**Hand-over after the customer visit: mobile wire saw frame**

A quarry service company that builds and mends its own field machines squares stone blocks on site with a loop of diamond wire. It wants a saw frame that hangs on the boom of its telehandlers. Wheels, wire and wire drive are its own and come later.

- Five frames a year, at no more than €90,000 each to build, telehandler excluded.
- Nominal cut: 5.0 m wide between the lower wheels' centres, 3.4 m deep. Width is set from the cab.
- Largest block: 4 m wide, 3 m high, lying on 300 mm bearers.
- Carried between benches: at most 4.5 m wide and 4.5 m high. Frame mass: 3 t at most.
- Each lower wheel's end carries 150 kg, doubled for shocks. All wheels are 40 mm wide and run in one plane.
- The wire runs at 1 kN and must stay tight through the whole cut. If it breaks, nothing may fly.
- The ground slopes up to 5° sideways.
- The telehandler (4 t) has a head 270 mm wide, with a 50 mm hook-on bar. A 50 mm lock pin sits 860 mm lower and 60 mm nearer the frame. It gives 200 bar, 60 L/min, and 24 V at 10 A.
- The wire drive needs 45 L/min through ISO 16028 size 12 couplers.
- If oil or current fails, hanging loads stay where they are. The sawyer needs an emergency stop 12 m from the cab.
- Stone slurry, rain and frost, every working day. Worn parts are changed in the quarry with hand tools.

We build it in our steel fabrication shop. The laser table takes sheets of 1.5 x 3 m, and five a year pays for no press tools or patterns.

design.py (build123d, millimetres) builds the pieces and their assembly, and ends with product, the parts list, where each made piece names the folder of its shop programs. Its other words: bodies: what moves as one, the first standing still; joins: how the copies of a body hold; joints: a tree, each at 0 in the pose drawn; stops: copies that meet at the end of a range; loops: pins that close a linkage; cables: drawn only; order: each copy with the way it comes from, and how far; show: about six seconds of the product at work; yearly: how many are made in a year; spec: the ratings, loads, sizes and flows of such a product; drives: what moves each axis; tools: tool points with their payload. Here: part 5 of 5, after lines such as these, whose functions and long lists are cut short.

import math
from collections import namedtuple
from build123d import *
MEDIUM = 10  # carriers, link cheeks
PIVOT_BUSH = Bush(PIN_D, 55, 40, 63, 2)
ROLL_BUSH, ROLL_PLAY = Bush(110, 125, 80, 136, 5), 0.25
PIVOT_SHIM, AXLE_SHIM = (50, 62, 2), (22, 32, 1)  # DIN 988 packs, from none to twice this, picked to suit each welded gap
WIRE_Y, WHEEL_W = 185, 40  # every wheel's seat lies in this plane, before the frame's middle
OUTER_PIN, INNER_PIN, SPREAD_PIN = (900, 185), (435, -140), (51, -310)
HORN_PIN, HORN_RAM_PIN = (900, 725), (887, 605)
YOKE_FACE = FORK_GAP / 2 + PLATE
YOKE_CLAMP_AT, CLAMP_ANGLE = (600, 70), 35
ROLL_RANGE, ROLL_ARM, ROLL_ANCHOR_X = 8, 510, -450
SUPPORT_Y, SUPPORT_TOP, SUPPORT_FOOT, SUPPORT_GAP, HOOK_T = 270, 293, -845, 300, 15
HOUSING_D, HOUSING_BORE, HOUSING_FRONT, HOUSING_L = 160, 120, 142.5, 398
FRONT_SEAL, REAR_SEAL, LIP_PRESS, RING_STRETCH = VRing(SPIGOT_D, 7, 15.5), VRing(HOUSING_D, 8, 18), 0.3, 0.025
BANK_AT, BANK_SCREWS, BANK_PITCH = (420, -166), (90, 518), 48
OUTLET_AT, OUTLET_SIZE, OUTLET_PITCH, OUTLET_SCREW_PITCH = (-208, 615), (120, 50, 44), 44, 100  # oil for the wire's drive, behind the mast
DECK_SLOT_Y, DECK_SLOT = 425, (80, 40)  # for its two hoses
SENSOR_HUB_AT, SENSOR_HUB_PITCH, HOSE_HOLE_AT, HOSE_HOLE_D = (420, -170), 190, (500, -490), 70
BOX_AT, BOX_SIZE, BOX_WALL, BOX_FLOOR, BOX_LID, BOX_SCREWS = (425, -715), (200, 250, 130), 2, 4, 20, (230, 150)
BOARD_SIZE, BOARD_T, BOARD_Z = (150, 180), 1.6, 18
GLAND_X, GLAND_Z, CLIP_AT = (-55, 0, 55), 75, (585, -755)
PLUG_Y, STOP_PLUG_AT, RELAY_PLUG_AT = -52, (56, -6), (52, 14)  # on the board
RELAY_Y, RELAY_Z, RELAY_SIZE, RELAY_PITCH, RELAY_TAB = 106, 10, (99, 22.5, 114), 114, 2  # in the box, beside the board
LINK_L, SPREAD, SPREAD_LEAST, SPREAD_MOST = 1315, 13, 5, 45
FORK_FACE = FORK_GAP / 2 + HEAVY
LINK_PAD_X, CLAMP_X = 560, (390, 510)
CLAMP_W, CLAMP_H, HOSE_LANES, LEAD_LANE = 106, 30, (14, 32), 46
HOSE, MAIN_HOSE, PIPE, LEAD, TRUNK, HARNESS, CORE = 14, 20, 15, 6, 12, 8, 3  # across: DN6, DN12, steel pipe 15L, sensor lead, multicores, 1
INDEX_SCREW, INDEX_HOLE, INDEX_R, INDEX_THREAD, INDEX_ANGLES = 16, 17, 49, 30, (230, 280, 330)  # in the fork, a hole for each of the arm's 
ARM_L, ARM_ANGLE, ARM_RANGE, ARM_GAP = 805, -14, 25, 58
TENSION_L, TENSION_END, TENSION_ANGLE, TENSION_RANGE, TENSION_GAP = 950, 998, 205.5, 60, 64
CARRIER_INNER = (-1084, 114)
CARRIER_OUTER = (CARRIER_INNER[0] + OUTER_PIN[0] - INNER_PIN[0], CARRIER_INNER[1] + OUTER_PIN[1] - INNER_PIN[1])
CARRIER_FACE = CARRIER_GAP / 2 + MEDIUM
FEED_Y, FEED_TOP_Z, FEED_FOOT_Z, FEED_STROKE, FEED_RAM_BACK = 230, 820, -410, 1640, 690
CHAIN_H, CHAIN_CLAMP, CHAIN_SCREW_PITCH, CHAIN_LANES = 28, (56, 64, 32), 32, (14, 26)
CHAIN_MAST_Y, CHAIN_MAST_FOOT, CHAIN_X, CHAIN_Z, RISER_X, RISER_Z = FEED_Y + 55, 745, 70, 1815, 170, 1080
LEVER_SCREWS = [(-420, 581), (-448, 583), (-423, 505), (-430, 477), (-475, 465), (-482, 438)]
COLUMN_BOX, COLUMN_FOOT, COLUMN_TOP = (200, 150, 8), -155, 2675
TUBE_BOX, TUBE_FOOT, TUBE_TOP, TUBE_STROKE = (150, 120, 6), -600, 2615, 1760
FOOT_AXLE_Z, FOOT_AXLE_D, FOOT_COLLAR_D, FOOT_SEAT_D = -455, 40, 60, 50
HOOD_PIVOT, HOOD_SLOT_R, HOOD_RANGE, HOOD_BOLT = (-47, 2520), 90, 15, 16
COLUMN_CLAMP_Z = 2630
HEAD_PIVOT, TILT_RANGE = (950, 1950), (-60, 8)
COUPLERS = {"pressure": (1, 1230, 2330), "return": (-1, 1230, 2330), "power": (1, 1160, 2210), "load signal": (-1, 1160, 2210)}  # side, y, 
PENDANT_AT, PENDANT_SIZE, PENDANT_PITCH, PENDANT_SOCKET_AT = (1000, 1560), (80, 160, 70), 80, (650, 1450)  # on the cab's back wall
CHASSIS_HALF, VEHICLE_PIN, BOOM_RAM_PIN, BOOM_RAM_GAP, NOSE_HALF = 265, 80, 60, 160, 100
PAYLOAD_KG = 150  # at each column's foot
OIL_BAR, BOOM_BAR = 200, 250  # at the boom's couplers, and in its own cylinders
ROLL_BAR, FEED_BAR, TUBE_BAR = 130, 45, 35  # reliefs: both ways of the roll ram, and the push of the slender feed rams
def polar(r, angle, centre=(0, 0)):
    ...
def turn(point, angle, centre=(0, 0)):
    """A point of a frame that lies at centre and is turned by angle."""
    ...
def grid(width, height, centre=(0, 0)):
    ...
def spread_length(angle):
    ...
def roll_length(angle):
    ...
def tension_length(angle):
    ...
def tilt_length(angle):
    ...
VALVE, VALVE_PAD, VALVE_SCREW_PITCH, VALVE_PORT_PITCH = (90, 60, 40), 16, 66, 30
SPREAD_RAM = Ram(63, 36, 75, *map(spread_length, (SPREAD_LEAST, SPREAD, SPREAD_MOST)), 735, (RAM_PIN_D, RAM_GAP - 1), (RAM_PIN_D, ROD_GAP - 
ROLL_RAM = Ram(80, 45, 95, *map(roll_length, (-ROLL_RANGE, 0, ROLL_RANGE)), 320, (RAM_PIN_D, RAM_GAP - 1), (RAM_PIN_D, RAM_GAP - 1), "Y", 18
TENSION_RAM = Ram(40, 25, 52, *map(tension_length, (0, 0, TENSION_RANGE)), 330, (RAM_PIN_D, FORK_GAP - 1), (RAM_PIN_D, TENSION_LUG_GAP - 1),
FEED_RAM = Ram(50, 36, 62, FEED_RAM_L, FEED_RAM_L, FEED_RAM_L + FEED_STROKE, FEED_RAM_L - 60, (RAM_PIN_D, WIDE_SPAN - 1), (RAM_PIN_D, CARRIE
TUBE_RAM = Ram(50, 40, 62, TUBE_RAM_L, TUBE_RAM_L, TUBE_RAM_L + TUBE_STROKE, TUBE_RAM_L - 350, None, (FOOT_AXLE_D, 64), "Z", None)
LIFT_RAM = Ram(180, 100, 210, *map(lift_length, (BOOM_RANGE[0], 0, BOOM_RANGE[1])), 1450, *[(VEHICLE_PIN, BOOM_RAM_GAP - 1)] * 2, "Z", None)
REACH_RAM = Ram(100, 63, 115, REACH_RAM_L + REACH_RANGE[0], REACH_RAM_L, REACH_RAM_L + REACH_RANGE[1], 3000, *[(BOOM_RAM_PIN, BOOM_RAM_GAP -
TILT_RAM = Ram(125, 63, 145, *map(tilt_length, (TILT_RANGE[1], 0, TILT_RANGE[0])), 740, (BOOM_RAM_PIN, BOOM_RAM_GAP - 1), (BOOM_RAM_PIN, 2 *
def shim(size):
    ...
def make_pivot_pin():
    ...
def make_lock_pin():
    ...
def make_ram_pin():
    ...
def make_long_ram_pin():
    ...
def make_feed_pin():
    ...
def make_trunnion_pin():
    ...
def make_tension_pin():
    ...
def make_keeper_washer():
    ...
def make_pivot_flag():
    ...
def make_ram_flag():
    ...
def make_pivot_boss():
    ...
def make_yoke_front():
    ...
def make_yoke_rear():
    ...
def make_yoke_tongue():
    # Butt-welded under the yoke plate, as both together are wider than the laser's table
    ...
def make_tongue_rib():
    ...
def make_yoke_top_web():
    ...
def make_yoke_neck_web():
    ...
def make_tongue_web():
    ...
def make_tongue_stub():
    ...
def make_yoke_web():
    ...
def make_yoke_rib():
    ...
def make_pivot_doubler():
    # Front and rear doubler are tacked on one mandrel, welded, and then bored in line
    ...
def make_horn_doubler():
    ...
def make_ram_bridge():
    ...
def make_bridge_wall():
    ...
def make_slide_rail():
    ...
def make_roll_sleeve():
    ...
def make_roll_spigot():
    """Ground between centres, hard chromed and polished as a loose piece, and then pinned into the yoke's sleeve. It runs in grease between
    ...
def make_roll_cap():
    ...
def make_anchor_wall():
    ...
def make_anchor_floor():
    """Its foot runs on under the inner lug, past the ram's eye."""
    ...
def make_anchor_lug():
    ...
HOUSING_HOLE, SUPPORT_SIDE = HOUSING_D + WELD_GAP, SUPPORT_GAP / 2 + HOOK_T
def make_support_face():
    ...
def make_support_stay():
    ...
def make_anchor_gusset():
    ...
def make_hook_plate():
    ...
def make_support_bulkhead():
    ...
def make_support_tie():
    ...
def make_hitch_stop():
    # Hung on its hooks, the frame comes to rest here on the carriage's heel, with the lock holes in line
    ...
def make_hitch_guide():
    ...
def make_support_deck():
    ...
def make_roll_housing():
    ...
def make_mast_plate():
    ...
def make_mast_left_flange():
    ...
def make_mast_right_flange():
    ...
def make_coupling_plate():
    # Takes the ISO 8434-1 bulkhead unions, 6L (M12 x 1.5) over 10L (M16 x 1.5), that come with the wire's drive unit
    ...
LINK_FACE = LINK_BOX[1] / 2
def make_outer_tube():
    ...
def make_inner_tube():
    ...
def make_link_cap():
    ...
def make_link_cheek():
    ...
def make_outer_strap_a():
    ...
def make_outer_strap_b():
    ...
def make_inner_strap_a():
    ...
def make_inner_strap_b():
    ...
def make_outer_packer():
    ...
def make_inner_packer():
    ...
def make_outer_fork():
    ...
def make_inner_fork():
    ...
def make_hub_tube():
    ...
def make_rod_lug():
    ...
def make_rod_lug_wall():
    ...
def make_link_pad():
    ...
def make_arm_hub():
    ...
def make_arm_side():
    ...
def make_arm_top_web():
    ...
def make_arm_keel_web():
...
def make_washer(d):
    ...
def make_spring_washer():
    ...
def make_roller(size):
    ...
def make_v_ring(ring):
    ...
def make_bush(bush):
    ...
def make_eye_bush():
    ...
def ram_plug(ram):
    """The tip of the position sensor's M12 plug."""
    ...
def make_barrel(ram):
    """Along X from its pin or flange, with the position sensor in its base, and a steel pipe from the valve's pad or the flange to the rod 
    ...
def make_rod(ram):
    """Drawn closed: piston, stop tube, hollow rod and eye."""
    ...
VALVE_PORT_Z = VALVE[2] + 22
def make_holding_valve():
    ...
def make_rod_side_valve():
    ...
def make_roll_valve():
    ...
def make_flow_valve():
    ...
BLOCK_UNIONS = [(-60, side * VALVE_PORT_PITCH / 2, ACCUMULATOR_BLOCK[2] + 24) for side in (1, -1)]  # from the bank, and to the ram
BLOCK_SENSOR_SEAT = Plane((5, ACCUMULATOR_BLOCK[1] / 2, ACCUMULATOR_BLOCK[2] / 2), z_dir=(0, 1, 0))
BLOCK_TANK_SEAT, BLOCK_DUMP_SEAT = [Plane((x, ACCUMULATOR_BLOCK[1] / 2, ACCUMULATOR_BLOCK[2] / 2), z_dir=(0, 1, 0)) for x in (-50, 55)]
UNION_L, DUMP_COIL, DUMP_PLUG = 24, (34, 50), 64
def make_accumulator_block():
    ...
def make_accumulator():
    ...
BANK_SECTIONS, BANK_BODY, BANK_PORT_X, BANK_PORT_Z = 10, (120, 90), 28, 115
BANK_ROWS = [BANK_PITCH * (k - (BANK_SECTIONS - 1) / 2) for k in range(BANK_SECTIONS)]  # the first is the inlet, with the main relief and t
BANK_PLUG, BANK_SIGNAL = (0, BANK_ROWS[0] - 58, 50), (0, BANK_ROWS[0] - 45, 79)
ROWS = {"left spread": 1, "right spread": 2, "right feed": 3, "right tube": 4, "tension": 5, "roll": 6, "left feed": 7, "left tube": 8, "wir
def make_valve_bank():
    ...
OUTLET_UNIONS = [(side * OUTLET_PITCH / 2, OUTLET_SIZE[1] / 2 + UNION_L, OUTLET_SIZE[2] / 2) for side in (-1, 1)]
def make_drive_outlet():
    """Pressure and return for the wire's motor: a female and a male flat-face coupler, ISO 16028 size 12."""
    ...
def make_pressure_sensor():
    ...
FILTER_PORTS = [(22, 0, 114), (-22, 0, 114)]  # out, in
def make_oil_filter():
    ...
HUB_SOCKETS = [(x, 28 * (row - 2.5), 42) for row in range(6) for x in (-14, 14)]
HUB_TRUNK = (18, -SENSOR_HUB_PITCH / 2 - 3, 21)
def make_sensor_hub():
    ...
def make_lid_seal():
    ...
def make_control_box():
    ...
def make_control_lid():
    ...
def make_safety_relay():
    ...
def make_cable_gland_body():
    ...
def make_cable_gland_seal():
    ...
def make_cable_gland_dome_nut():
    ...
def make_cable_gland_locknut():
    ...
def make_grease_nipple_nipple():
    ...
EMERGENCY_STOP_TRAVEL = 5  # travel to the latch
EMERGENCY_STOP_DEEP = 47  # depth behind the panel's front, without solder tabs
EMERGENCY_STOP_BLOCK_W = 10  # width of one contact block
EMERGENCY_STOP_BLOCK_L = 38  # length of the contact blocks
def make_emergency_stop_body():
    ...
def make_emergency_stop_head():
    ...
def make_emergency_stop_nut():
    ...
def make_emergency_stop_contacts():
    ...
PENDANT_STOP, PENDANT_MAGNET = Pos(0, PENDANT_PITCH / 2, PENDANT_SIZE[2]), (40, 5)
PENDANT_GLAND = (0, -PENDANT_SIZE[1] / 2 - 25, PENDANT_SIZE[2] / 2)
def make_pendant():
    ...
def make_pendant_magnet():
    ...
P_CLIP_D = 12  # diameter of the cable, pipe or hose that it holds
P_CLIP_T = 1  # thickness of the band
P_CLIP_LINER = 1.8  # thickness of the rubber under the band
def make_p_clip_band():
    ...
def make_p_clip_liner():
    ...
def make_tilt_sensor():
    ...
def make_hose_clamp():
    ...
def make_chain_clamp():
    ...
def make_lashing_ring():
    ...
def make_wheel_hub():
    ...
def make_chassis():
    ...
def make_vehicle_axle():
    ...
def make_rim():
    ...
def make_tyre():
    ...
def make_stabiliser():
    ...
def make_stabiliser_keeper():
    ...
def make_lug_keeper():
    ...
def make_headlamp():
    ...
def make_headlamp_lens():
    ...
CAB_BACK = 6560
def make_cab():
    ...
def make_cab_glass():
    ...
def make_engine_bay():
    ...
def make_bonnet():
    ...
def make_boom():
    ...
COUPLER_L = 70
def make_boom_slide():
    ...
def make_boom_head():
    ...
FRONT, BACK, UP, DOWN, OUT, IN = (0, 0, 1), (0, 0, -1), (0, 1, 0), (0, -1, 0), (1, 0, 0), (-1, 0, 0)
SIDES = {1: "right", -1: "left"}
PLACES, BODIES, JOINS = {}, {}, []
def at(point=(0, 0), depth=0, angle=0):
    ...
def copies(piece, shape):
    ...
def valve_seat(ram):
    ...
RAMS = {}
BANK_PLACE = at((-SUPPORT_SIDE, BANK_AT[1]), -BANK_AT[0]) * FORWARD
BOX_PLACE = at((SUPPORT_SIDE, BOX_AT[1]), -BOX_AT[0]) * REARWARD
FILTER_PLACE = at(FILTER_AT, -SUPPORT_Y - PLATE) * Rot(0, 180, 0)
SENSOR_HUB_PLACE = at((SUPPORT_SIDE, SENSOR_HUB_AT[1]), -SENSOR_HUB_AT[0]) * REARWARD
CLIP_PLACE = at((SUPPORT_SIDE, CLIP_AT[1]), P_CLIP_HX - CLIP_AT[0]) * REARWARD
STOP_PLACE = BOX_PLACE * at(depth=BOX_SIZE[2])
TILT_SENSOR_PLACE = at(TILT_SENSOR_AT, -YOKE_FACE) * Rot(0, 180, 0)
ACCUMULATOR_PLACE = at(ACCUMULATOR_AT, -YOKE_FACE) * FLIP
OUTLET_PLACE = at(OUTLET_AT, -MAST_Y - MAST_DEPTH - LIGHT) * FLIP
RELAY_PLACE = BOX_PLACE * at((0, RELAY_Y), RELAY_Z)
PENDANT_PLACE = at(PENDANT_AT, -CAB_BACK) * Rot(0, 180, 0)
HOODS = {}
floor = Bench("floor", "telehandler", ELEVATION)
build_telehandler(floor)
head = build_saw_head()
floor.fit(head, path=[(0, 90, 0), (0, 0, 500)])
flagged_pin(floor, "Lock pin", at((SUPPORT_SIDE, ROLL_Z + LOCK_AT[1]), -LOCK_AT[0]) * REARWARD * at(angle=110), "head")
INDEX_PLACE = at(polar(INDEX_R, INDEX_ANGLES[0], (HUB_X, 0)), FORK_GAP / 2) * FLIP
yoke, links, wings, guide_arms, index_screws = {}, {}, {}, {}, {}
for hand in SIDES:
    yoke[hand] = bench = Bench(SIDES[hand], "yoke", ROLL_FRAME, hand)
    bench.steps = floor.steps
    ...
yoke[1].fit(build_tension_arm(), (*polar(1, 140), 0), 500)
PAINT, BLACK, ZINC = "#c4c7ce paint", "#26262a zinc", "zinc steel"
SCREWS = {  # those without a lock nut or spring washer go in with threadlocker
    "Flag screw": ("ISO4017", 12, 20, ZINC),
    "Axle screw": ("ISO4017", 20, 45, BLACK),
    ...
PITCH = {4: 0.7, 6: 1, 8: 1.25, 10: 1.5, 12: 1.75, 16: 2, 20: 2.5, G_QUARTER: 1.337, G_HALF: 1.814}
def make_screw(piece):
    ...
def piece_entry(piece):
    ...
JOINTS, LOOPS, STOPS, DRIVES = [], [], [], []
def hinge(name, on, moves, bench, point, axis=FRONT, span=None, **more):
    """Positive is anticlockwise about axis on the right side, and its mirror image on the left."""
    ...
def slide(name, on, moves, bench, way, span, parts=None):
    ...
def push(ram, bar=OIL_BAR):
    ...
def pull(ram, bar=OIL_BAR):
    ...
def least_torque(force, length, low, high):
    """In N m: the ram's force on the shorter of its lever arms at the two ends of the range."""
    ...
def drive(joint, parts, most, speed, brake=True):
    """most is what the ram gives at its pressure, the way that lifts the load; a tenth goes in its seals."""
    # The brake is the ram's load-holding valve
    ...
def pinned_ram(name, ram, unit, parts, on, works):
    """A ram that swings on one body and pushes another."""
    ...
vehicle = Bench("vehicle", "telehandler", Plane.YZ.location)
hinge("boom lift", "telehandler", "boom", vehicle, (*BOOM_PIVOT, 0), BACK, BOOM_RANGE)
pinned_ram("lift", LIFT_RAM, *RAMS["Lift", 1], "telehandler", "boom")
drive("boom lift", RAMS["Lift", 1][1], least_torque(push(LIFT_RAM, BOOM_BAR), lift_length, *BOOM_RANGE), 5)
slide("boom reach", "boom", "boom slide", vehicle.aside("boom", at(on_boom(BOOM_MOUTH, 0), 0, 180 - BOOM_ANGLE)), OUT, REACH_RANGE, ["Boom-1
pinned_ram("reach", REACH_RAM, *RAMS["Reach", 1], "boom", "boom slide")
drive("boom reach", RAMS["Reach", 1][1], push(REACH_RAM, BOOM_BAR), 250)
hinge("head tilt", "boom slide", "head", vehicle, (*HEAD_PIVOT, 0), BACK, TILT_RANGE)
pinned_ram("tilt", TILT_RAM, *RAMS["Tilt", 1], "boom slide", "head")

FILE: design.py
drive("head tilt", RAMS["Tilt", 1][1], least_torque(pull(TILT_RAM, BOOM_BAR), tilt_length, *TILT_RANGE), 8)
hinge("roll", "head", "yoke", yoke[1], (0, 0, -HOUSING_FRONT), FRONT, (-ROLL_RANGE, ROLL_RANGE))
pinned_ram("roll", ROLL_RAM, *RAMS["Roll", 1], "head", "yoke")
drive("roll", RAMS["Roll", 1][1], least_torque(pull(ROLL_RAM, ROLL_BAR), roll_length, -ROLL_RANGE, ROLL_RANGE), 3)
hinge("tension", "yoke", "tension arm", yoke[1], (*HORN_PIN, 0), BACK, (0, TENSION_RANGE))
pinned_ram("tension", TENSION_RAM, *RAMS["Tension", 1], "yoke", "tension arm")
drive("tension", RAMS["Tension", 1][1], least_torque(push(TENSION_RAM), tension_length, 0, TENSION_RANGE), 10, brake=False)
slide("stop button", "head", "stop button", head.aside("stop button", STOP_PLACE), BACK, (0, EMERGENCY_STOP_TRAVEL))
slide("pendant button", "telehandler", "pendant button", floor.aside("pendant button", PENDANT_PLACE * PENDANT_STOP), BACK, (0, EMERGENCY_STOP_TRAVEL))
INDEX_OUT = 360 * (SCREWS["Index screw"][2] + 5) / PITCH[INDEX_SCREW]
for hand, side in SIDES.items():
    wing, (arm, hub, stop_screw), (cheek, washer, bolt) = wings[hand], guide_arms[hand], HOODS[hand]
    inner, outer, carrier, column = [f"{side} {body}" for body in ("inner link", "outer link", "carrier", "column")]
    hinge(f"{side} spread", "yoke", inner, yoke[hand], (*INNER_PIN, 0), FRONT, (SPREAD_LEAST - SPREAD, SPREAD_MOST - SPREAD))
    hinge(f"{side} outer pivot", "yoke", outer, yoke[hand], (*OUTER_PIN, 0))
    hinge(f"{side} carrier pivot", inner, carrier, wing, (*CARRIER_INNER, 0))
    LOOPS.append({"between": [outer, carrier], "at": wing.point(*CARRIER_OUTER, 0), "axis": wing.way(FRONT)})
    pinned_ram(f"{side} spread", SPREAD_RAM, *RAMS["Spread", hand], "yoke", inner)
    drive(f"{side} spread", RAMS["Spread", hand][1], least_torque(push(SPREAD_RAM), spread_length, SPREAD_LEAST, SPREAD_MOST), 5)
    slide(f"{side} column feed", carrier, column, wing, DOWN, (0, FEED_STROKE), RAMS["Feed", hand][1])
    pinned_ram(f"{side} feed", FEED_RAM, *RAMS["Feed", hand], carrier, column)
    drive(f"{side} column feed", RAMS["Feed", hand][1], pull(FEED_RAM), 100)
    slide(f"{side} tube feed", column, f"{side} feed tube", wing, DOWN, (0, TUBE_STROKE), RAMS["Tube", hand][1])
    drive(f"{side} tube feed", RAMS["Tube", hand][1], pull(TUBE_RAM), 100)
    fork, index, seat = links["Inner", hand][1], f"{side} index screw", links["Inner", hand][0].aside("index screw", INDEX_PLACE)
    hinge(f"{side} guide arm", inner, arm.body, arm, (0, 0, FORK_FACE), FRONT, (0, ARM_RANGE), holds_by=[hub, fork], after={index: INDEX_OUT})
    JOINTS.append({"name": index, "type": "screw", "on": arm.body, "moves": index, "at": seat.point(0, 0, 0), "axis": seat.way(FRONT), "range": [0, INDEX_OUT], "pitch": PITCH[INDEX_SCREW], "comes_out": True})
    STOPS.extend({"joint": f"{side} guide arm", "at": end, "between": [stop_screw, fork]} for end in (0, ARM_RANGE))
    hinge(f"{side} hood", column, f"{side} hood", wing, (0, HOOD_PIVOT[1], -HOOD_PIVOT[0]), OUT, (-HOOD_RANGE, HOOD_RANGE), holds_by=[washer, cheek])
    STOPS.extend({"joint": f"{side} hood", "at": end, "between": [bolt, cheek]} for end in (-HOOD_RANGE, HOOD_RANGE))


def both(joint, value):
    return {f"{side} {joint}": value for side in SIDES.values()}

# ---------------------------------------------------------------- hoses and cables

CABLES = []


def station(bench, x, up, back, way=None, body=None):
    return [body or bench.body, bench.point(x, up, -back), way and bench.way(way)]


def port(bench, place, point, way=FRONT):
    """Where a line leaves a fitting."""
    fitting = bench.aside("port", place)
    return [bench.body, fitting.point(*point), fitting.way(way)]


def into(*stations):
    """The same stations for a line that runs the other way."""
    return [[body, point, way and [-v for v in way]] for body, point, way in reversed(stations)]


def lay(d, *stations):
    """A station without a direction takes that of the circle through it and its neighbours."""
    through = []
    for k, (body, point, way) in enumerate(stations):
        if not way:
            before, after = Vector(point) - Vector(stations[k - 1][1]), Vector(stations[k + 1][1]) - Vector(point)
            way = before / before.length**2 + after / after.length**2
        through.append([body, [round(v, 2) for v in point], [round(v, 4) for v in Vector(way).normalized()]])
    CABLES.append({"d": d, "finish": ZINC if d == PIPE else "black rubber", "through": through})


def bank_port(row, k):
    """k is 0 for the front port of a section, 1 for the rear one, and 0.5 for a tank port between them."""
    return port(head, BANK_PLACE, (BANK_PORT_X * (1 - 2 * k), BANK_ROWS[row], BANK_PORT_Z))


def from_bank(row, k, hand):
    """Round the support's left edge, and for the right side on across between support and yoke."""
    z = BANK_AT[1] + BANK_ROWS[row]
    crossing = [station(head, x, z, 240 - 35 * k, OUT) for x in (-280, 120)]
    return [bank_port(row, k), station(head, -365 - 45 * k, z, 315, FRONT), *crossing * (hand > 0)]


def from_hub(socket, hand):
    """Round the support's right edge, and for the left side on across."""
    z, rear = SENSOR_HUB_AT[1] + HUB_SOCKETS[socket][1], socket % 2
    crossing = [station(head, x, z + 8, 165, IN) for x in (170, -150)]
    return [port(head, SENSOR_HUB_PLACE, HUB_SOCKETS[socket]), station(head, 270 + 25 * rear, z + 8, 340, FRONT), *crossing * (hand < 0)]


def valve_port(piece, ram, hand, k, way):
    union = (0, VALVE_PORT_PITCH * (k - 0.5))
    return port(RAMS[piece, hand][0], valve_seat(ram), (*union, VALVE_PORT_Z + 10) if way == FRONT else (10 * way[0], union[1], VALVE_PORT_Z), way)


def sensor_plug(piece, ram, hand):
    return port(RAMS[piece, hand][0], at(), ram_plug(ram), FRONT if ram.base_eye else IN)


def clamped(bench, point, angle, face, lane, body=None):
    """Straight through a hose clamp."""
    return [station(bench, *turn((along, lane), angle, point), face + CLAMP_H / 2, (*polar(1, angle), 0), body) for along in (-18, 18)]


def roll_loop(hand, lane):
    """Slack between the support's edge and the yoke's clamp."""
    return station(head, hand * (505 - lane / 2), -120, 180 - lane / 4)


def down_the_link(hand, lane):
    """One of six lines side by side: through the clamps of yoke, outer link and carrier, with a loop at each pivot."""
    link, wing = links["Outer", hand][0], wings[hand]

    def lane_at(bench, point, angle, back, rise=0, body=None):
        return station(bench, *turn((0, lane), angle, point), back, (*polar(1, angle), -rise), body)

    carrier = f"{SIDES[hand]} carrier"
    return [
        *clamped(yoke[hand], YOKE_CLAMP_AT, CLAMP_ANGLE, YOKE_FACE, lane),
        lane_at(yoke[hand], (830, 165), -15, 205),
        lane_at(link, (200, 0), 0, 150, -0.4),
        *[point for x in CLAMP_X for point in clamped(link, (x, 0), 0, LINK_FACE, lane)],
        lane_at(link, (720, 12), 5, 128, 0.2),
        lane_at(link, (1080, 45), 8, 235, 0.15),
        lane_at(wing, (-555, 515), -15, 170, -1.2, carrier),
        *clamped(wing, LEVER_SCREWS[0], CLAMP_ANGLE, CARRIER_FACE, lane, carrier),
    ]


def chain_loop(hand, lane):
    """Down from the mast's clamp and up the column's back, beside the feed ram."""
    wing, carrier, column = wings[hand], f"{SIDES[hand]} carrier", f"{SIDES[hand]} column"
    x, half, rise = CHAIN_X + lane, CHAIN_CLAMP[0] / 2, CHAIN_CLAMP[2] / 2
    rear, front, z = CHAIN_MAST_Y - rise, COLUMN_BOX[1] / 2 + rise, COLUMN_CLAMP_Z - FEED_STROKE - half - 10
    loop = [(CHAIN_Z - half, rear, DOWN), (z, rear, DOWN), (z - (rear - front) / 2, (rear + front) / 2, FRONT), (z, front, UP)]
    return [*[station(wing, x, *point, carrier) for point in loop], station(wing, x, COLUMN_CLAMP_Z - half, front, UP, column)]


RISER_BACK = CHAIN_MAST_Y + MEDIUM + CHAIN_CLAMP[2] / 2


def to_the_mast(hand, lane):
    """Through the lower clamp on the mast's back."""
    path = [(-250, 725 - lane, 260, None), (0, 850, 345 + lane, None), *[(RISER_X - lane, RISER_Z + end * CHAIN_CLAMP[0] / 2, RISER_BACK, UP) for end in (-1, 1)]]
    return [station(wings[hand], *point, f"{SIDES[hand]} carrier") for point in path]


def to_the_column(hand, lane):
    """Up the back of the mast, over its top, and through the drag chain."""
    wing, carrier, column = wings[hand], f"{SIDES[hand]} carrier", f"{SIDES[hand]} column"
    half, rise = CHAIN_CLAMP[0] / 2, CHAIN_CLAMP[2] / 2
    top, across_top = CHAIN_Z + half, (CHAIN_X - RISER_X + 2 * lane, 0, MEDIUM + 2 * rise)
    crown = ((RISER_X + CHAIN_X) / 2, top + math.hypot(*across_top) / 2, CHAIN_MAST_Y + MEDIUM / 2, across_top)
    path = [(RISER_X - lane, top, RISER_BACK, UP), crown, (CHAIN_X + lane, top, CHAIN_MAST_Y - rise, DOWN)]
    clamp_top = station(wing, CHAIN_X + lane, COLUMN_CLAMP_Z + half, COLUMN_BOX[1] / 2 + rise, UP, column)
    return [*to_the_mast(hand, lane), *[station(wing, *point, carrier) for point in path], *chain_loop(hand, lane), clamp_top]


SOCKETS = {"roll": 0, "pressure": 1, "left spread": 2, "right spread": 3, "left feed": 4, "right feed": 5, "left tube": 6, "right tube": 7, "tilt": 8, "tension": 9, "dump": 10, "wire": 11}

for hand, side in SIDES.items():
    wing, spread_ram = wings[hand], RAMS["Spread", hand][0]
    on_carrier = lambda *point: station(wing, *point, body=f"{side} carrier")
    on_column = lambda *point: station(wing, *point, body=f"{side} column")
    lay(CHAIN_H, *chain_loop(hand, 0))
    for k in (0, 1):
        past_neck = station(yoke[hand], 305 + 30 * k, -345, 30, FRONT)
        lay(HOSE, *from_bank(ROWS[f"{side} spread"], k, hand), past_neck, station(spread_ram, 205 + 20 * k, 85 + 20 * k, -105), *into(valve_port("Spread", SPREAD_RAM, hand, k, IN)))
        feed_loop = [on_carrier(-250, 660 - 22 * k, 235), on_carrier(-75 - 22 * k, 680 - 22 * k, 332)]
        lay(HOSE, *from_bank(ROWS[f"{side} feed"], k, hand), roll_loop(hand, -HOSE_LANES[k]), *down_the_link(hand, -HOSE_LANES[k]), *feed_loop, *into(valve_port("Feed", FEED_RAM, hand, k, IN)))
        over_the_cap = [on_column(95 - 30 * k, 2770 - 30 * k, 15 + 35 * k)]
        chain = to_the_column(hand, CHAIN_LANES[0] * (1 - 2 * k))
        lay(HOSE, *from_bank(ROWS[f"{side} tube"], k, hand), roll_loop(hand, HOSE_LANES[k]), *down_the_link(hand, HOSE_LANES[k]), *chain, *over_the_cap, *into(valve_port("Tube", TUBE_RAM, hand, k, OUT)))
    spread_loop = [station(yoke[hand], 275, -345, 30, FRONT), station(spread_ram, 125, 70, -100)]
    lay(LEAD, *from_hub(SOCKETS[f"{side} spread"], hand), *spread_loop, *into(sensor_plug("Spread", SPREAD_RAM, hand)))
    up_the_mast = [on_carrier(-230, 610, 200), on_carrier(-170, 715, 265), *to_the_mast(hand, CHAIN_LANES[1])[1:], on_carrier(25, FEED_TOP_Z + FEED_RAM_BACK - 95, 330)]
    lay(LEAD, *from_hub(SOCKETS[f"{side} feed"], hand), roll_loop(hand, -LEAD_LANE), *down_the_link(hand, -LEAD_LANE), *up_the_mast, *into(sensor_plug("Feed", FEED_RAM, hand)))
    chain = [*to_the_column(hand, -CHAIN_LANES[1]), on_column(32, 2740, 100), on_column(10, 2770, 72)]
    lay(LEAD, *from_hub(SOCKETS[f"{side} tube"], hand), roll_loop(hand, LEAD_LANE), *down_the_link(hand, LEAD_LANE), *chain, *into(sensor_plug("Tube", TUBE_RAM, hand)))

block_in, block_out = [port(yoke[1], ACCUMULATOR_PLACE, union) for union in BLOCK_UNIONS]
lay(HOSE, *from_bank(ROWS["tension"], 0, 1), station(yoke[1], 420, 30, 240), station(yoke[1], 730, 320, 270), *into(block_in))
tension_ram = RAMS["Tension", 1][0]
lay(HOSE, block_out, station(yoke[1], 805, 540, 270), station(tension_ram, 140, 35, -230), *into(valve_port("Tension", TENSION_RAM, 1, 0, FRONT)))
behind_horn = [station(yoke[1], 420, 30, 205), station(yoke[1], 710, 330, 220), station(tension_ram, 130, -35, -200), station(tension_ram, 150, 0, -190)]
lay(HOSE, *from_bank(ROWS["tension"], 1, 1), *behind_horn, *into(valve_port("Tension", TENSION_RAM, 1, 1, FRONT)))
tank_union = port(yoke[1], ACCUMULATOR_PLACE * BLOCK_TANK_SEAT.location, (0, 0, UNION_L))
lay(HOSE, *from_bank(ROWS["tension"], 0.5, 1), station(yoke[1], 420, 30, 222.5), station(yoke[1], 740, 262, 205), *into(tank_union))
dump_plug = port(yoke[1], ACCUMULATOR_PLACE * BLOCK_DUMP_SEAT.location, (0, 0, DUMP_PLUG))
lay(LEAD, *from_hub(SOCKETS["dump"], 1), station(yoke[1], 450, 10, 225), station(yoke[1], 760, 200, 235), station(yoke[1], 895, 280, 165), *into(dump_plug))
for k, union in enumerate(OUTLET_UNIONS):
    up_from_bank = station(head, -345, BANK_AT[1] + BANK_ROWS[ROWS["wire"]] + 65, BANK_AT[0] + BANK_PORT_X * (2 * k - 1), UP)
    through_deck = station(head, OUTLET_AT[0] + union[0], SUPPORT_TOP, DECK_SLOT_Y, UP)
    lay(MAIN_HOSE, bank_port(ROWS["wire"], k), up_from_bank, through_deck, *into(port(head, OUTLET_PLACE, union, UP)))
wire_plug = port(yoke[1], ACCUMULATOR_PLACE * BLOCK_SENSOR_SEAT.location, (0, 0, 55))
lay(LEAD, *from_hub(SOCKETS["wire"], 1), station(yoke[1], 440, 15, 190), station(yoke[1], 800, 265, 170), *into(wire_plug))
for k in (0, 1):
    drop = [station(head, -440, -105, 370 + 30 * k), station(head, -510, -250, 230 + 30 * k, DOWN)]
    lay(HOSE, bank_port(ROWS["roll"], k), *drop, *into(valve_port("Roll", ROLL_RAM, 1, k, IN)))
round_valve = [station(tension_ram, 145, 40, -175), station(tension_ram, 200, 45, -165), station(tension_ram, 190, 60, -95), station(tension_ram, 120, 25, -88)]
lay(LEAD, *from_hub(SOCKETS["tension"], 1), station(yoke[1], 420, 30, 175), station(yoke[1], 750, 470, 175), *round_valve, *into(sensor_plug("Tension", TENSION_RAM, 1)))
lay(LEAD, *from_hub(SOCKETS["roll"], -1), station(head, -320, -300, 160), *into(sensor_plug("Roll", ROLL_RAM, 1)))
lay(LEAD, *from_hub(SOCKETS["tilt"], 1), station(head, 260, -120, 200), *into(port(yoke[1], TILT_SENSOR_PLACE, (0, -36, 16), DOWN)))


def through_support(up):
    return [station(head, x, HOSE_HOLE_AT[1] + up, HOSE_HOLE_AT[0], IN) for x in (SUPPORT_SIDE + 10, -SUPPORT_SIDE - 10)]


def coupler(name):
    side, y, z = COUPLERS[name]
    return ["boom slide", [side * (NOSE_HALF + COUPLER_L), y, z], [side, 0, 0]]


def hanging(name, end):
    """From the boom's nose in a loop that lets the head tilt."""
    side, y, z = COUPLERS[name]
    return [coupler(name), ["boom slide", [side * 330, y - 30, z - 170], [0, -0.3, -1]], ["head", [side * 320, *end], None]]


def gland(k, plug):
    """From outside, through a gland of the control box, to a plug on the board."""
    x, wall = GLAND_X[k], -BOX_SIZE[1] / 2
    return [*[port(head, BOX_PLACE, (x, wall + y, GLAND_Z), UP) for y in (-30, 10)], port(head, BOX_PLACE, (x, plug, BOARD_Z + BOARD_T), BACK)]


lay(MAIN_HOSE, *hanging("pressure", (820, 1720)), *into(port(head, FILTER_PLACE, FILTER_PORTS[1])))
lay(PIPE, port(head, FILTER_PLACE, FILTER_PORTS[0]), *through_support(-12), station(head, -280, -502, 500, IN), station(head, -345, -442, 474), *into(bank_port(0, 1)))
lay(MAIN_HOSE, *hanging("return", (820, 1720)), station(head, -500, -650, 520), station(head, -460, -430, 385), *into(bank_port(0, 0)))
lay(HOSE, *hanging("load signal", (860, 1740)), station(head, -260, -740, 560), *into(port(head, BANK_PLACE, BANK_SIGNAL, DOWN)))
pressure_plug = port(head, BANK_PLACE, (0, BANK_ROWS[0], BANK_BODY[1] + 55))
lay(LEAD, port(head, SENSOR_HUB_PLACE, HUB_SOCKETS[1]), station(head, 260, -330, 500), *through_support(18), station(head, -355, -450, 425), *into(pressure_plug))
through_clip = [port(head, CLIP_PLACE, (0, y, P_CLIP_D / 2 + P_CLIP_LINER + P_CLIP_T), DOWN) for y in (10, -10)]
lay(TRUNK, *hanging("power", (860, 1740)), station(head, 270, -670, 680), *through_clip, station(head, 174, -870, 570, DOWN), station(head, 207, -930, 525), *gland(2, PLUG_Y))
lay(TRUNK, port(head, BANK_PLACE, BANK_PLUG, DOWN), station(head, -215, -850, 405), station(head, 10, -1000, 420), *gland(1, PLUG_Y))
lay(TRUNK, port(head, SENSOR_HUB_PLACE, HUB_TRUNK, DOWN), station(head, 350, -430, 430), station(head, 400, -750, 330), station(head, 380, -920, 350), station(head, 305, -955, 365), *gland(0, PLUG_Y))
for block, i in grid(2, 2):  # both ends of both contact blocks
    terminal, (x, y) = (block * EMERGENCY_STOP_BLOCK_W / 2, i * (EMERGENCY_STOP_BLOCK_L / 2 - 5), 8 - EMERGENCY_STOP_DEEP), STOP_PLUG_AT
    plug = port(head, BOX_PLACE, (x - 2.1 * block, y + 2.75 * i, BOARD_Z + BOARD_T))
    bow = [port(head, STOP_PLACE, (30, i * (50 - 4 * block), -45), OUT), port(head, STOP_PLACE, (x - 2.1 * block, 20 * i - 3, -62), (0, -2 * i, -1))]
    lay(CORE, port(head, STOP_PLACE, terminal, (0, i, 0)), *bow, *into(plug))
relay_plug = port(head, BOX_PLACE, (*RELAY_PLUG_AT, BOARD_Z + BOARD_T))
lay(HARNESS, port(head, RELAY_PLACE, (RELAY_SIZE[0] / 2, 0, 55), OUT), port(head, BOX_PLACE, (82, 74, 62), DOWN), port(head, BOX_PLACE, (66, 40, 56), (-0.5, -1, -0.3)), *into(relay_plug))
socket = station(floor, *PENDANT_SOCKET_AT, CAB_BACK + PENDANT_SIZE[2] / 2, FRONT)
hank = station(floor, PENDANT_AT[0] - 170, PENDANT_SOCKET_AT[1] - 110, CAB_BACK + 100, IN)
lay(HARNESS, port(floor, PENDANT_PLACE, PENDANT_GLAND, DOWN), hank, *into(socket))

if __name__ == "__main__":
    assembly = Compound(children=[
        *copies("Chassis", make_chassis()),  # Chassis
        *copies("Cab", make_cab()),  # Cab
        *copies("Cab glass", make_cab_glass()),  # Cab glass
        *copies("Engine bay", make_engine_bay()),  # Engine bay
        *copies("Bonnet", make_bonnet()),  # Bonnet
        *copies("Boom", make_boom()),  # Boom
        *copies("Boom slide", make_boom_slide()),  # Boom slide
        *copies("Boom head", make_boom_head()),  # Boom head
        *copies("Lift barrel", make_barrel(LIFT_RAM)),  # Lift barrel
        *copies("Lift rod", make_rod(LIFT_RAM)),  # Lift rod
        *copies("Reach barrel", make_barrel(REACH_RAM)),  # Reach barrel
        *copies("Reach rod", make_rod(REACH_RAM)),  # Reach rod
        *copies("Tilt barrel", make_barrel(TILT_RAM)),  # Tilt barrel
        *copies("Tilt rod", make_rod(TILT_RAM)),  # Tilt rod
        *copies("Vehicle axle", make_vehicle_axle()),  # Vehicle axle
        *copies("Rim", make_rim()),  # Rim
        *copies("Tyre", make_tyre()),  # Tyre
        *copies("Stabiliser", make_stabiliser()),  # Stabiliser
        *copies("Headlamp", make_headlamp()),  # Headlamp
        *copies("Headlamp lens", make_headlamp_lens()),  # Headlamp lens
        *copies("Stabiliser keeper", make_stabiliser_keeper()),  # Stabiliser keeper
        *copies("Lug keeper", make_lug_keeper()),  # Lug keeper
        *copies("Pendant", make_pendant()),  # Pendant
        *copies("Pendant magnet", make_pendant_magnet()),  # Pendant magnet
        *copies("Pendant head", make_emergency_stop_head()),  # Pendant head
        *copies("Support face", make_support_face()),  # Support face
        *copies("Roll housing", make_roll_housing()),  # Roll housing
        *copies("Hook plate", make_hook_plate()),  # Hook plate
        *copies("Support stay", make_support_stay()),  # Support stay
        *copies("Anchor gusset", make_anchor_gusset()),  # Anchor gusset
        *copies("Support bulkhead", make_support_bulkhead()),  # Support bulkhead
        *copies("Support tie", make_support_tie()),  # Support tie
        *copies("Hitch stop", make_hitch_stop()),  # Hitch stop
        *copies("Hitch guide", make_hitch_guide()),  # Hitch guide
        *copies("Support deck", make_support_deck()),  # Support deck
        *copies("Mast plate", make_mast_plate()),  # Mast plate
        *copies("Mast left flange", make_mast_left_flange()),  # Mast left flange
        *copies("Mast right flange", make_mast_right_flange()),  # Mast right flange
        *copies("Coupling plate", make_coupling_plate()),  # Coupling plate
        *copies("Anchor wall", make_anchor_wall()),  # Anchor wall
        *copies("Anchor lug", make_anchor_lug()),  # Anchor lug
        *copies("Anchor floor", make_anchor_floor()),  # Anchor floor
        *copies("Roll bush", make_bush(ROLL_BUSH)),  # Roll bush
        *copies("Grease nipple", make_grease_nipple_nipple()),  # Grease nipple
        *copies("Rear roll seal", make_v_ring(REAR_SEAL)),  # Rear roll seal
        *copies("Yoke front", make_yoke_front()),  # Yoke front
        *copies("Yoke tongue", make_yoke_tongue()),  # Yoke tongue
        *copies("Tongue stub", make_tongue_stub()),  # Tongue stub
        *copies("Roll sleeve", make_roll_sleeve()),  # Roll sleeve
        *copies("Roll spigot", make_roll_spigot()),  # Roll spigot
        *copies("Yoke rib", make_yoke_rib()),  # Yoke rib
        *copies("Yoke top web", make_yoke_top_web()),  # Yoke top web
        *copies("Yoke web", make_yoke_web()),  # Yoke web
        *copies("Tongue rib", make_tongue_rib()),  # Tongue rib
        *copies("Tongue web", make_tongue_web()),  # Tongue web
        *copies("Yoke rear", make_yoke_rear()),  # Yoke rear
        *copies("Yoke neck web", make_yoke_neck_web()),  # Yoke neck web
        *copies("Pivot doubler", make_pivot_doubler()),  # Pivot doubler
        *copies("Horn doubler", make_horn_doubler()),  # Horn doubler
        *copies("Bridge wall", make_bridge_wall()),  # Bridge wall
        *copies("Ram bridge", make_ram_bridge()),  # Ram bridge
        *copies("Lashing ring", make_lashing_ring()),  # Lashing ring
        *copies("Slide rail", make_slide_rail()),  # Slide rail
        *copies("Front roll seal", make_v_ring(FRONT_SEAL)),  # Front roll seal
        *copies("Accumulator block", make_accumulator_block()),  # Accumulator block
        *copies("Accumulator", make_accumulator()),  # Accumulator
        *copies("Tilt sensor", make_tilt_sensor()),  # Tilt sensor
        *copies("Sensor screw", make_screw("Sensor screw")),  # Sensor screw
        *copies("Hose clamp", make_hose_clamp()),  # Hose clamp
        *copies("Clamp screw", make_screw("Clamp screw")),  # Clamp screw
        *copies("Roll cap", make_roll_cap()),  # Roll cap
        *copies("Cap screw", make_screw("Cap screw")),  # Cap screw
        *copies("Roll barrel", make_barrel(ROLL_RAM)),  # Roll barrel
        *copies("Roll rod", make_rod(ROLL_RAM)),  # Roll rod
        *copies("Eye bush", make_eye_bush()),  # Eye bush
        *copies("Roll valve", make_roll_valve()),  # Roll valve
        *copies("Holding valve", make_holding_valve()),  # Holding valve
        *copies("Valve screw", make_screw("Valve screw")),  # Valve screw
        *copies("Ram pin", make_ram_pin()),  # Ram pin
        *copies("Ram flag", make_ram_flag()),  # Ram flag
        *copies("Flag screw", make_screw("Flag screw")),  # Flag screw
        *copies("Valve bank", make_valve_bank()),  # Valve bank
        *copies("Bank screw", make_screw("Bank screw")),  # Bank screw
        *copies("Pressure sensor", make_pressure_sensor()),  # Pressure sensor
        *copies("Drive outlet", make_drive_outlet()),  # Drive outlet
        *copies("Oil filter", make_oil_filter()),  # Oil filter
        *copies("Filter screw", make_screw("Filter screw")),  # Filter screw
        *copies("Sensor hub", make_sensor_hub()),  # Sensor hub
        *copies("Control box", make_control_box()),  # Control box
        *copies("Box screw", make_screw("Box screw")),  # Box screw
        *copies("Gland body", make_cable_gland_body()),  # Gland body
        *copies("Gland seal", make_cable_gland_seal()),  # Gland seal
        *copies("Gland dome", make_cable_gland_dome_nut()),  # Gland dome
        *copies("Gland nut", make_cable_gland_locknut()),  # Gland nut
        *copies("Clip band", make_p_clip_band()),  # Clip band
        *copies("Clip liner", make_p_clip_liner()),  # Clip liner
        *copies("Washer M6", make_washer(6)),  # Washer M6
        *copies("Guard screw", make_screw("Guard screw")),  # Guard screw
        *copies("Control board", make_control_board()),  # Control board
        *copies("Board screw", make_screw("Board screw")),  # Board screw
        *copies("Safety relay", make_safety_relay()),  # Safety relay
        *copies("Lid seal", make_lid_seal()),  # Lid seal
        *copies("Control lid", make_control_lid()),  # Control lid
        *copies("Stop body", make_emergency_stop_body()),  # Stop body
        *copies("Stop head", make_emergency_stop_head()),  # Stop head
        *copies("Stop nut", make_emergency_stop_nut()),  # Stop nut
        *copies("Stop contacts", make_emergency_stop_contacts()),  # Stop contacts
        *copies("Lid screw", make_screw("Lid screw")),  # Lid screw
        *copies("Lock pin", make_lock_pin()),  # Lock pin
        *copies("Pivot flag", make_pivot_flag()),  # Pivot flag
        *copies("Outer tube", make_outer_tube()),  # Outer tube
        *copies("Link cap", make_link_cap()),  # Link cap
        *copies("Link cheek", make_link_cheek()),  # Link cheek
        *copies("Pivot boss", make_pivot_boss()),  # Pivot boss
        *copies("Outer strap a", make_outer_strap_a()),  # Outer strap a
        *copies("Outer packer", make_outer_packer()),  # Outer packer
        *copies("Outer fork", make_outer_fork()),  # Outer fork
        *copies("Outer strap b", make_outer_strap_b()),  # Outer strap b
        *copies("Pivot bush", make_bush(PIVOT_BUSH)),  # Pivot bush
        *copies("Pivot shim", shim(PIVOT_SHIM)),  # Pivot shim
        *copies("Pivot pin", make_pivot_pin()),  # Pivot pin
        *copies("Inner tube", make_inner_tube()),  # Inner tube
        *copies("Inner strap a", make_inner_strap_a()),  # Inner strap a
        *copies("Inner packer", make_inner_packer()),  # Inner packer
        *copies("Inner fork", make_inner_fork()),  # Inner fork
        *copies("Inner strap b", make_inner_strap_b()),  # Inner strap b
        *copies("Hub tube", make_hub_tube()),  # Hub tube
        *copies("Link pad", make_link_pad()),  # Link pad
        *copies("Rod lug wall", make_rod_lug_wall()),  # Rod lug wall
        *copies("Rod lug", make_rod_lug()),  # Rod lug
        *copies("Carrier plate", make_carrier_plate()),  # Carrier plate
        *copies("Guide wall", make_guide_wall()),  # Guide wall
        *copies("Carrier back web", make_carrier_back_web()),  # Carrier back web
        *copies("Window top web", make_window_top_web()),  # Window top web
        *copies("Window sill web", make_window_sill_web()),  # Window sill web
        *copies("Carrier belly web", make_carrier_belly_web()),  # Carrier belly web
        *copies("Guide top band", make_guide_top_band()),  # Guide top band
        *copies("Guide low band", make_guide_low_band()),  # Guide low band
        *copies("Roller lug", make_roller_lug()),  # Roller lug
        *copies("Feed top lug", make_feed_top_lug()),  # Feed top lug
        *copies("Chain mast", make_chain_mast()),  # Chain mast
        *copies("Band screw", make_screw("Band screw")),  # Band screw
        *copies("Chain clamp", make_chain_clamp()),  # Chain clamp
        *copies("Wide roller", make_roller("Wide")),  # Wide roller
        *copies("Wide axle", make_wide_axle()),  # Wide axle
        *copies("Axle shim", shim(AXLE_SHIM)),  # Axle shim
        *copies("Axle screw", make_screw("Axle screw")),  # Axle screw
        *copies("Wide guard", make_wide_guard()),  # Wide guard
        *copies("Middle roller", make_roller("Middle")),  # Middle roller
        *copies("Middle axle", make_middle_axle()),  # Middle axle
        *copies("Column", make_column()),  # Column
        *copies("Column cap", make_column_cap()),  # Column cap
        *copies("Housing plate", make_housing_plate()),  # Housing plate
        *copies("Housing wall", make_housing_wall()),  # Housing wall
        *copies("Housing cheek", make_housing_cheek()),  # Housing cheek
        *copies("Feed foot lug", make_feed_foot_lug()),  # Feed foot lug
        *copies("Feed tube", make_feed_tube()),  # Feed tube
        *copies("Side arm", make_side_arm()),  # Side arm
        *copies("Side arm gusset", make_side_arm_gusset()),  # Side arm gusset
        *copies("Tube head", make_tube_head()),  # Tube head
        *copies("Side wear pad", make_side_wear_pad()),  # Side wear pad
        *copies("Face wear pad", make_face_wear_pad()),  # Face wear pad
        *copies("Pad plug", make_pad_plug()),  # Pad plug
        *copies("Narrow guard", make_narrow_guard()),  # Narrow guard
        *copies("Short roller", make_roller("Short")),  # Short roller
        *copies("Short axle", make_short_axle()),  # Short axle
        *copies("Tube barrel", make_barrel(TUBE_RAM)),  # Tube barrel
        *copies("Tube rod", make_rod(TUBE_RAM)),  # Tube rod
        *copies("Rod side valve", make_rod_side_valve()),  # Rod side valve
        *copies("Flange screw", make_screw("Flange screw")),  # Flange screw
        *copies("Eye spacer", make_eye_spacer()),  # Eye spacer
        *copies("Foot axle", make_foot_axle()),  # Foot axle
        *copies("Axle washer", make_axle_washer()),  # Axle washer
        *copies("Feed barrel", make_barrel(FEED_RAM)),  # Feed barrel
        *copies("Feed rod", make_rod(FEED_RAM)),  # Feed rod
        *copies("Long ram pin", make_long_ram_pin()),  # Long ram pin
        *copies("Trunnion pin", make_trunnion_pin()),  # Trunnion pin
        *copies("Feed pin", make_feed_pin()),  # Feed pin
        *copies("Leg tube", make_leg_tube()),  # Leg tube
        *copies("Leg pad", make_leg_pad()),  # Leg pad
        *copies("Leg sleeve", make_leg_sleeve()),  # Leg sleeve
        *copies("Leg stay", make_leg_stay()),  # Leg stay
        *copies("Leg stay eye", make_leg_stay_eye()),  # Leg stay eye
        *copies("Leg stay pin", make_leg_stay_pin()),  # Leg stay pin
        *copies("Leg collar", make_leg_collar()),  # Leg collar

        *copies("Foot tube", make_foot_tube()),  # Foot tube
        *copies("Leg foot", make_leg_foot()),  # Leg foot
        *copies("Foot spacer", make_foot_spacer()),  # Foot spacer
        *copies("Foot bolt", make_screw("Foot bolt")),  # Foot bolt
        *copies("Nut M16", make_lock_nut(16)),  # Nut M16
        *copies("Leg bolt", make_screw("Leg bolt")),  # Leg bolt
        *copies("Nut M20", make_lock_nut(20)),  # Nut M20
        *copies("Leg strap", make_leg_strap()),  # Leg strap
        *copies("Lever plate", make_lever_plate()),  # Lever plate
        *copies("Lever head", make_lever_head()),  # Lever head
        *copies("Long lever rib", make_long_lever_rib()),  # Long lever rib
        *copies("Short lever rib", make_short_lever_rib()),  # Short lever rib
        *copies("Lever stub", make_lever_stub()),  # Lever stub
        *copies("Keeper washer", make_keeper_washer()),  # Keeper washer
        *copies("Lever head screw", make_screw("Lever head screw")),  # Lever head screw
        *copies("Lever screw", make_screw("Lever screw")),  # Lever screw
        *copies("Shoe back", make_shoe_back()),  # Shoe back
        *copies("Shoe sole", make_shoe_sole()),  # Shoe sole
        *copies("Shoe lip", make_shoe_lip()),  # Shoe lip
        *copies("Shoe ear", make_shoe_ear()),  # Shoe ear
        *copies("Shoe screw", make_screw("Shoe screw")),  # Shoe screw
        *copies("Nut M12", make_lock_nut(12)),  # Nut M12
        *copies("Head back", make_head_back()),  # Head back
        *copies("Head shelf", make_head_shelf()),  # Head shelf
        *copies("Head gusset", make_head_gusset()),  # Head gusset
        *copies("Rocker plate", make_rocker_plate()),  # Rocker plate
        *copies("Hood roller", make_hood_roller()),  # Hood roller
        *copies("Roller sleeve", make_roller_sleeve()),  # Roller sleeve
        *copies("Hood roller screw", make_screw("Hood roller screw")),  # Hood roller screw
        *copies("Head screw", make_screw("Head screw")),  # Head screw
        *copies("Hood ring", make_hood_ring()),  # Hood ring
        *copies("Hood cheek", make_hood_cheek()),  # Hood cheek
        *copies("Hood bridge", make_hood_bridge()),  # Hood bridge
        *copies("Hood ring screw", make_screw("Hood ring screw")),  # Hood ring screw
        *copies("Nut M8", make_lock_nut(8)),  # Nut M8
        *copies("Hood spacer", make_hood_spacer()),  # Hood spacer
        *copies("Washer M16", make_washer(16)),  # Washer M16
        *copies("Hood screw", make_screw("Hood screw")),  # Hood screw
        *copies("Spread barrel", make_barrel(SPREAD_RAM)),  # Spread barrel
        *copies("Spread rod", make_rod(SPREAD_RAM)),  # Spread rod
        *copies("Arm hub", make_arm_hub()),  # Arm hub
        *copies("Arm side", make_arm_side()),  # Arm side
        *copies("Arm top web", make_arm_top_web()),  # Arm top web
        *copies("Arm keel web", make_arm_keel_web()),  # Arm keel web
        *copies("Arm eye", make_arm_eye()),  # Arm eye
        *copies("Arm latch", make_arm_latch()),  # Arm latch
        *copies("Stop screw", make_screw("Stop screw")),  # Stop screw
        *copies("Spring washer", make_spring_washer()),  # Spring washer
        *copies("Hub screw", make_screw("Hub screw")),  # Hub screw
        *copies("Index screw", make_screw("Index screw")),  # Index screw
        *copies("Hub plate", make_hub_plate()),  # Hub plate
        *copies("Wheel hub", make_wheel_hub()),  # Wheel hub
        *copies("Tension side", make_tension_side()),  # Tension side
        *copies("Tension stub", make_tension_stub()),  # Tension stub
        *copies("Tension top web", make_tension_top_web()),  # Tension top web
        *copies("Tension low web", make_tension_low_web()),  # Tension low web
        *copies("Tension lug", make_tension_lug()),  # Tension lug
        *copies("Tension rear lug", make_tension_rear_lug()),  # Tension rear lug
        *copies("Tension pad", make_tension_pad()),  # Tension pad
        *copies("Tension barrel", make_barrel(TENSION_RAM)),  # Tension barrel
        *copies("Tension rod", make_rod(TENSION_RAM)),  # Tension rod
        *copies("Flow valve", make_flow_valve()),  # Flow valve
        *copies("Tension pin", make_tension_pin()),  # Tension pin
    ])  # fmt: skip

product = {
    "name": "Mobile wire saw: saw frame on its telehandler",
    "yearly": 5,
    "pieces": {piece: piece_entry(piece) for piece in PLACES},
    "bodies": BODIES,
    "joins": JOINS,
    "joints": JOINTS,
    "loops": LOOPS,
    "stops": STOPS,
    "drives": DRIVES,
    "tools": [{"on": f"Foot axle-{k}", "at": wings[hand].point(0, FOOT_AXLE_Z, WIRE_Y), "payload_kg": PAYLOAD_KG} for k, hand in enumerate(SIDES, 1)],
    # Oil: 200 bar, 60 L/min at most, from the boom's pressure coupler through the filter and a steel pipe to the bank's inlet, and back
    #   by the return coupler. By the load signal hose the pump gives only the flow that the spools take. Eight of the bank's
    #   sections each reach one ram by two hoses. Hoses and the pipe are listed as cables
    # Wire drive: the ninth section gives up to 50 L/min, one way, by two DN12 hoses to the outlet on the mast, where the drive unit plugs in
    #   and has its only supply. Without current the spool shuts it, and so does the inlet's shut-off valve.
    # Spread and roll rams: a double counterbalance valve locks each when oil or current fails, and their spools rest open to tank. The roll
    #   ram's valve relieves at ROLL_BAR, so a frame that is set down on one shoe rolls onto both; its anchors bear 120 kN at the end of the stroke.
    # Feed and tube rams: the valve holds only the rod side, which carries the load. The piston side stays open to its port relief,
    #   FEED_BAR or TUBE_BAR, so a shoe that is set down pushes the ram in at 9 or 7 kN; fully out they would buckle at 26 and over 25.
    # Tension ram: no valve locks it. The reducing and relieving section keeps its piston side at the set pressure, 60 to 200 bar or
    #   0.8 to 2.7 kN at the stub; the accumulator takes a snag, and the pressure sensor beside it reads the wire's tension. Oil leaves the ram
    #   freely, but enters through the regulator on its barrel: if the wire breaks, the arm rises at 10 degrees a second. The accumulator's
    #   relief, bleed and dump valve go by a third hose to the bank's tank gallery. Without current the dump valve empties it in 6 seconds.
    # Wire: it is joined to length for the spread that is set. A column gives back the wire that its tube draws, so over the 3400 mm of both
    #   strokes the loop grows by 700 mm. The tension arm stores 820 mm at full spread, and 1290 mm as drawn.
    # Controller: it runs column and tube feeds in step, slows them as the tension falls out of its band, stops the wire's drive if the tension
    #   is lost, and stops the feeds' pull when the telehandler's load moment limiter calls. Only with columns and tubes home does it move spread
    #   and roll, and close relay K1, whose contact lies in the enable loop of the boom's lift, reach and tilt valves.
    # 24 V, 10 A: from the boom's power socket by the first multicore to J1, on two pins a pole, and fuse F1. The multicore also carries
    #   the CAN pair from the cab's joysticks, the pendant's stop and reset cores, and the boom's enable loop. The cab's own stop cuts it.
    # Stop: two channels run from the safety relay (J5) through the button on the box (J2) and the pendant's, in series. The relay's four
    #   contacts open the three coil rails and the boom's enable loop, until the pendant's reset is pressed.
    # Coil rails, 24 V: from F1 through the relay to a 2 A fuse and a high-side switch for each 0.8 A coil, and by J3 and the second multicore
    #   to the bank. A, 4 A: four sections and the dump valve. B, 4 A: four sections, and the coil that holds the inlet's shut-off valve open,
    #   which the controller drops if a ram moves unbidden. C, 0.8 A: the wire's section, so two contacts each stop the wire.
    # Sensor rail, 24 V, 0.6 A: from fuse F2 and J4, with the CAN pair, by the third multicore to the distributor, and by eleven leads
    #   to the 8 rams' position sensors, the tilt sensor and the two pressure sensors. Two more cores and a twelfth lead reach the dump valve.
    # Logic rail, 5 V, 0.1 A: from converter U1 to controller U2 and CAN transceiver U3.
    # CAN pair: TVS arrays D23 and D24 clamp both lines to the return where they leave the board, at J1 and J4.
    # The boom's three cylinders have their valves, hoses and sensors in the telehandler, where they aren't drawn
    "cables": CABLES,
    "order": floor.steps,
    "show": [
        {"move": {"boom lift": 23, "head tilt": -23, **both("spread", 28)}, "seconds": 1.5},
        {"move": {"boom reach": 500, "roll": 4, "tension": 55}, "seconds": 1},
        {"move": {**both("column feed", FEED_STROKE), **both("tube feed", TUBE_STROKE), "tension": 7}, "seconds": 2},
        {"move": {**both("column feed", 0), **both("tube feed", 0), "tension": 55}, "seconds": 1},
        {"move": {**both("spread", 0), "roll": 0, "tension": 0}, "seconds": 1},
    ],
    "spec": {
        "grams": 2_200_000 + 11_000_000,  # both are estimates: the saw frame, and the telehandler that carries it
        "volts": 24,
        "loads": [{"on": f"Foot axle-{k}", "newtons": round(2 * 9.81 * PAYLOAD_KG), "way": [0, 0, -1]} for k in (1, 2)],  # with a dynamic factor of 2
    },
}
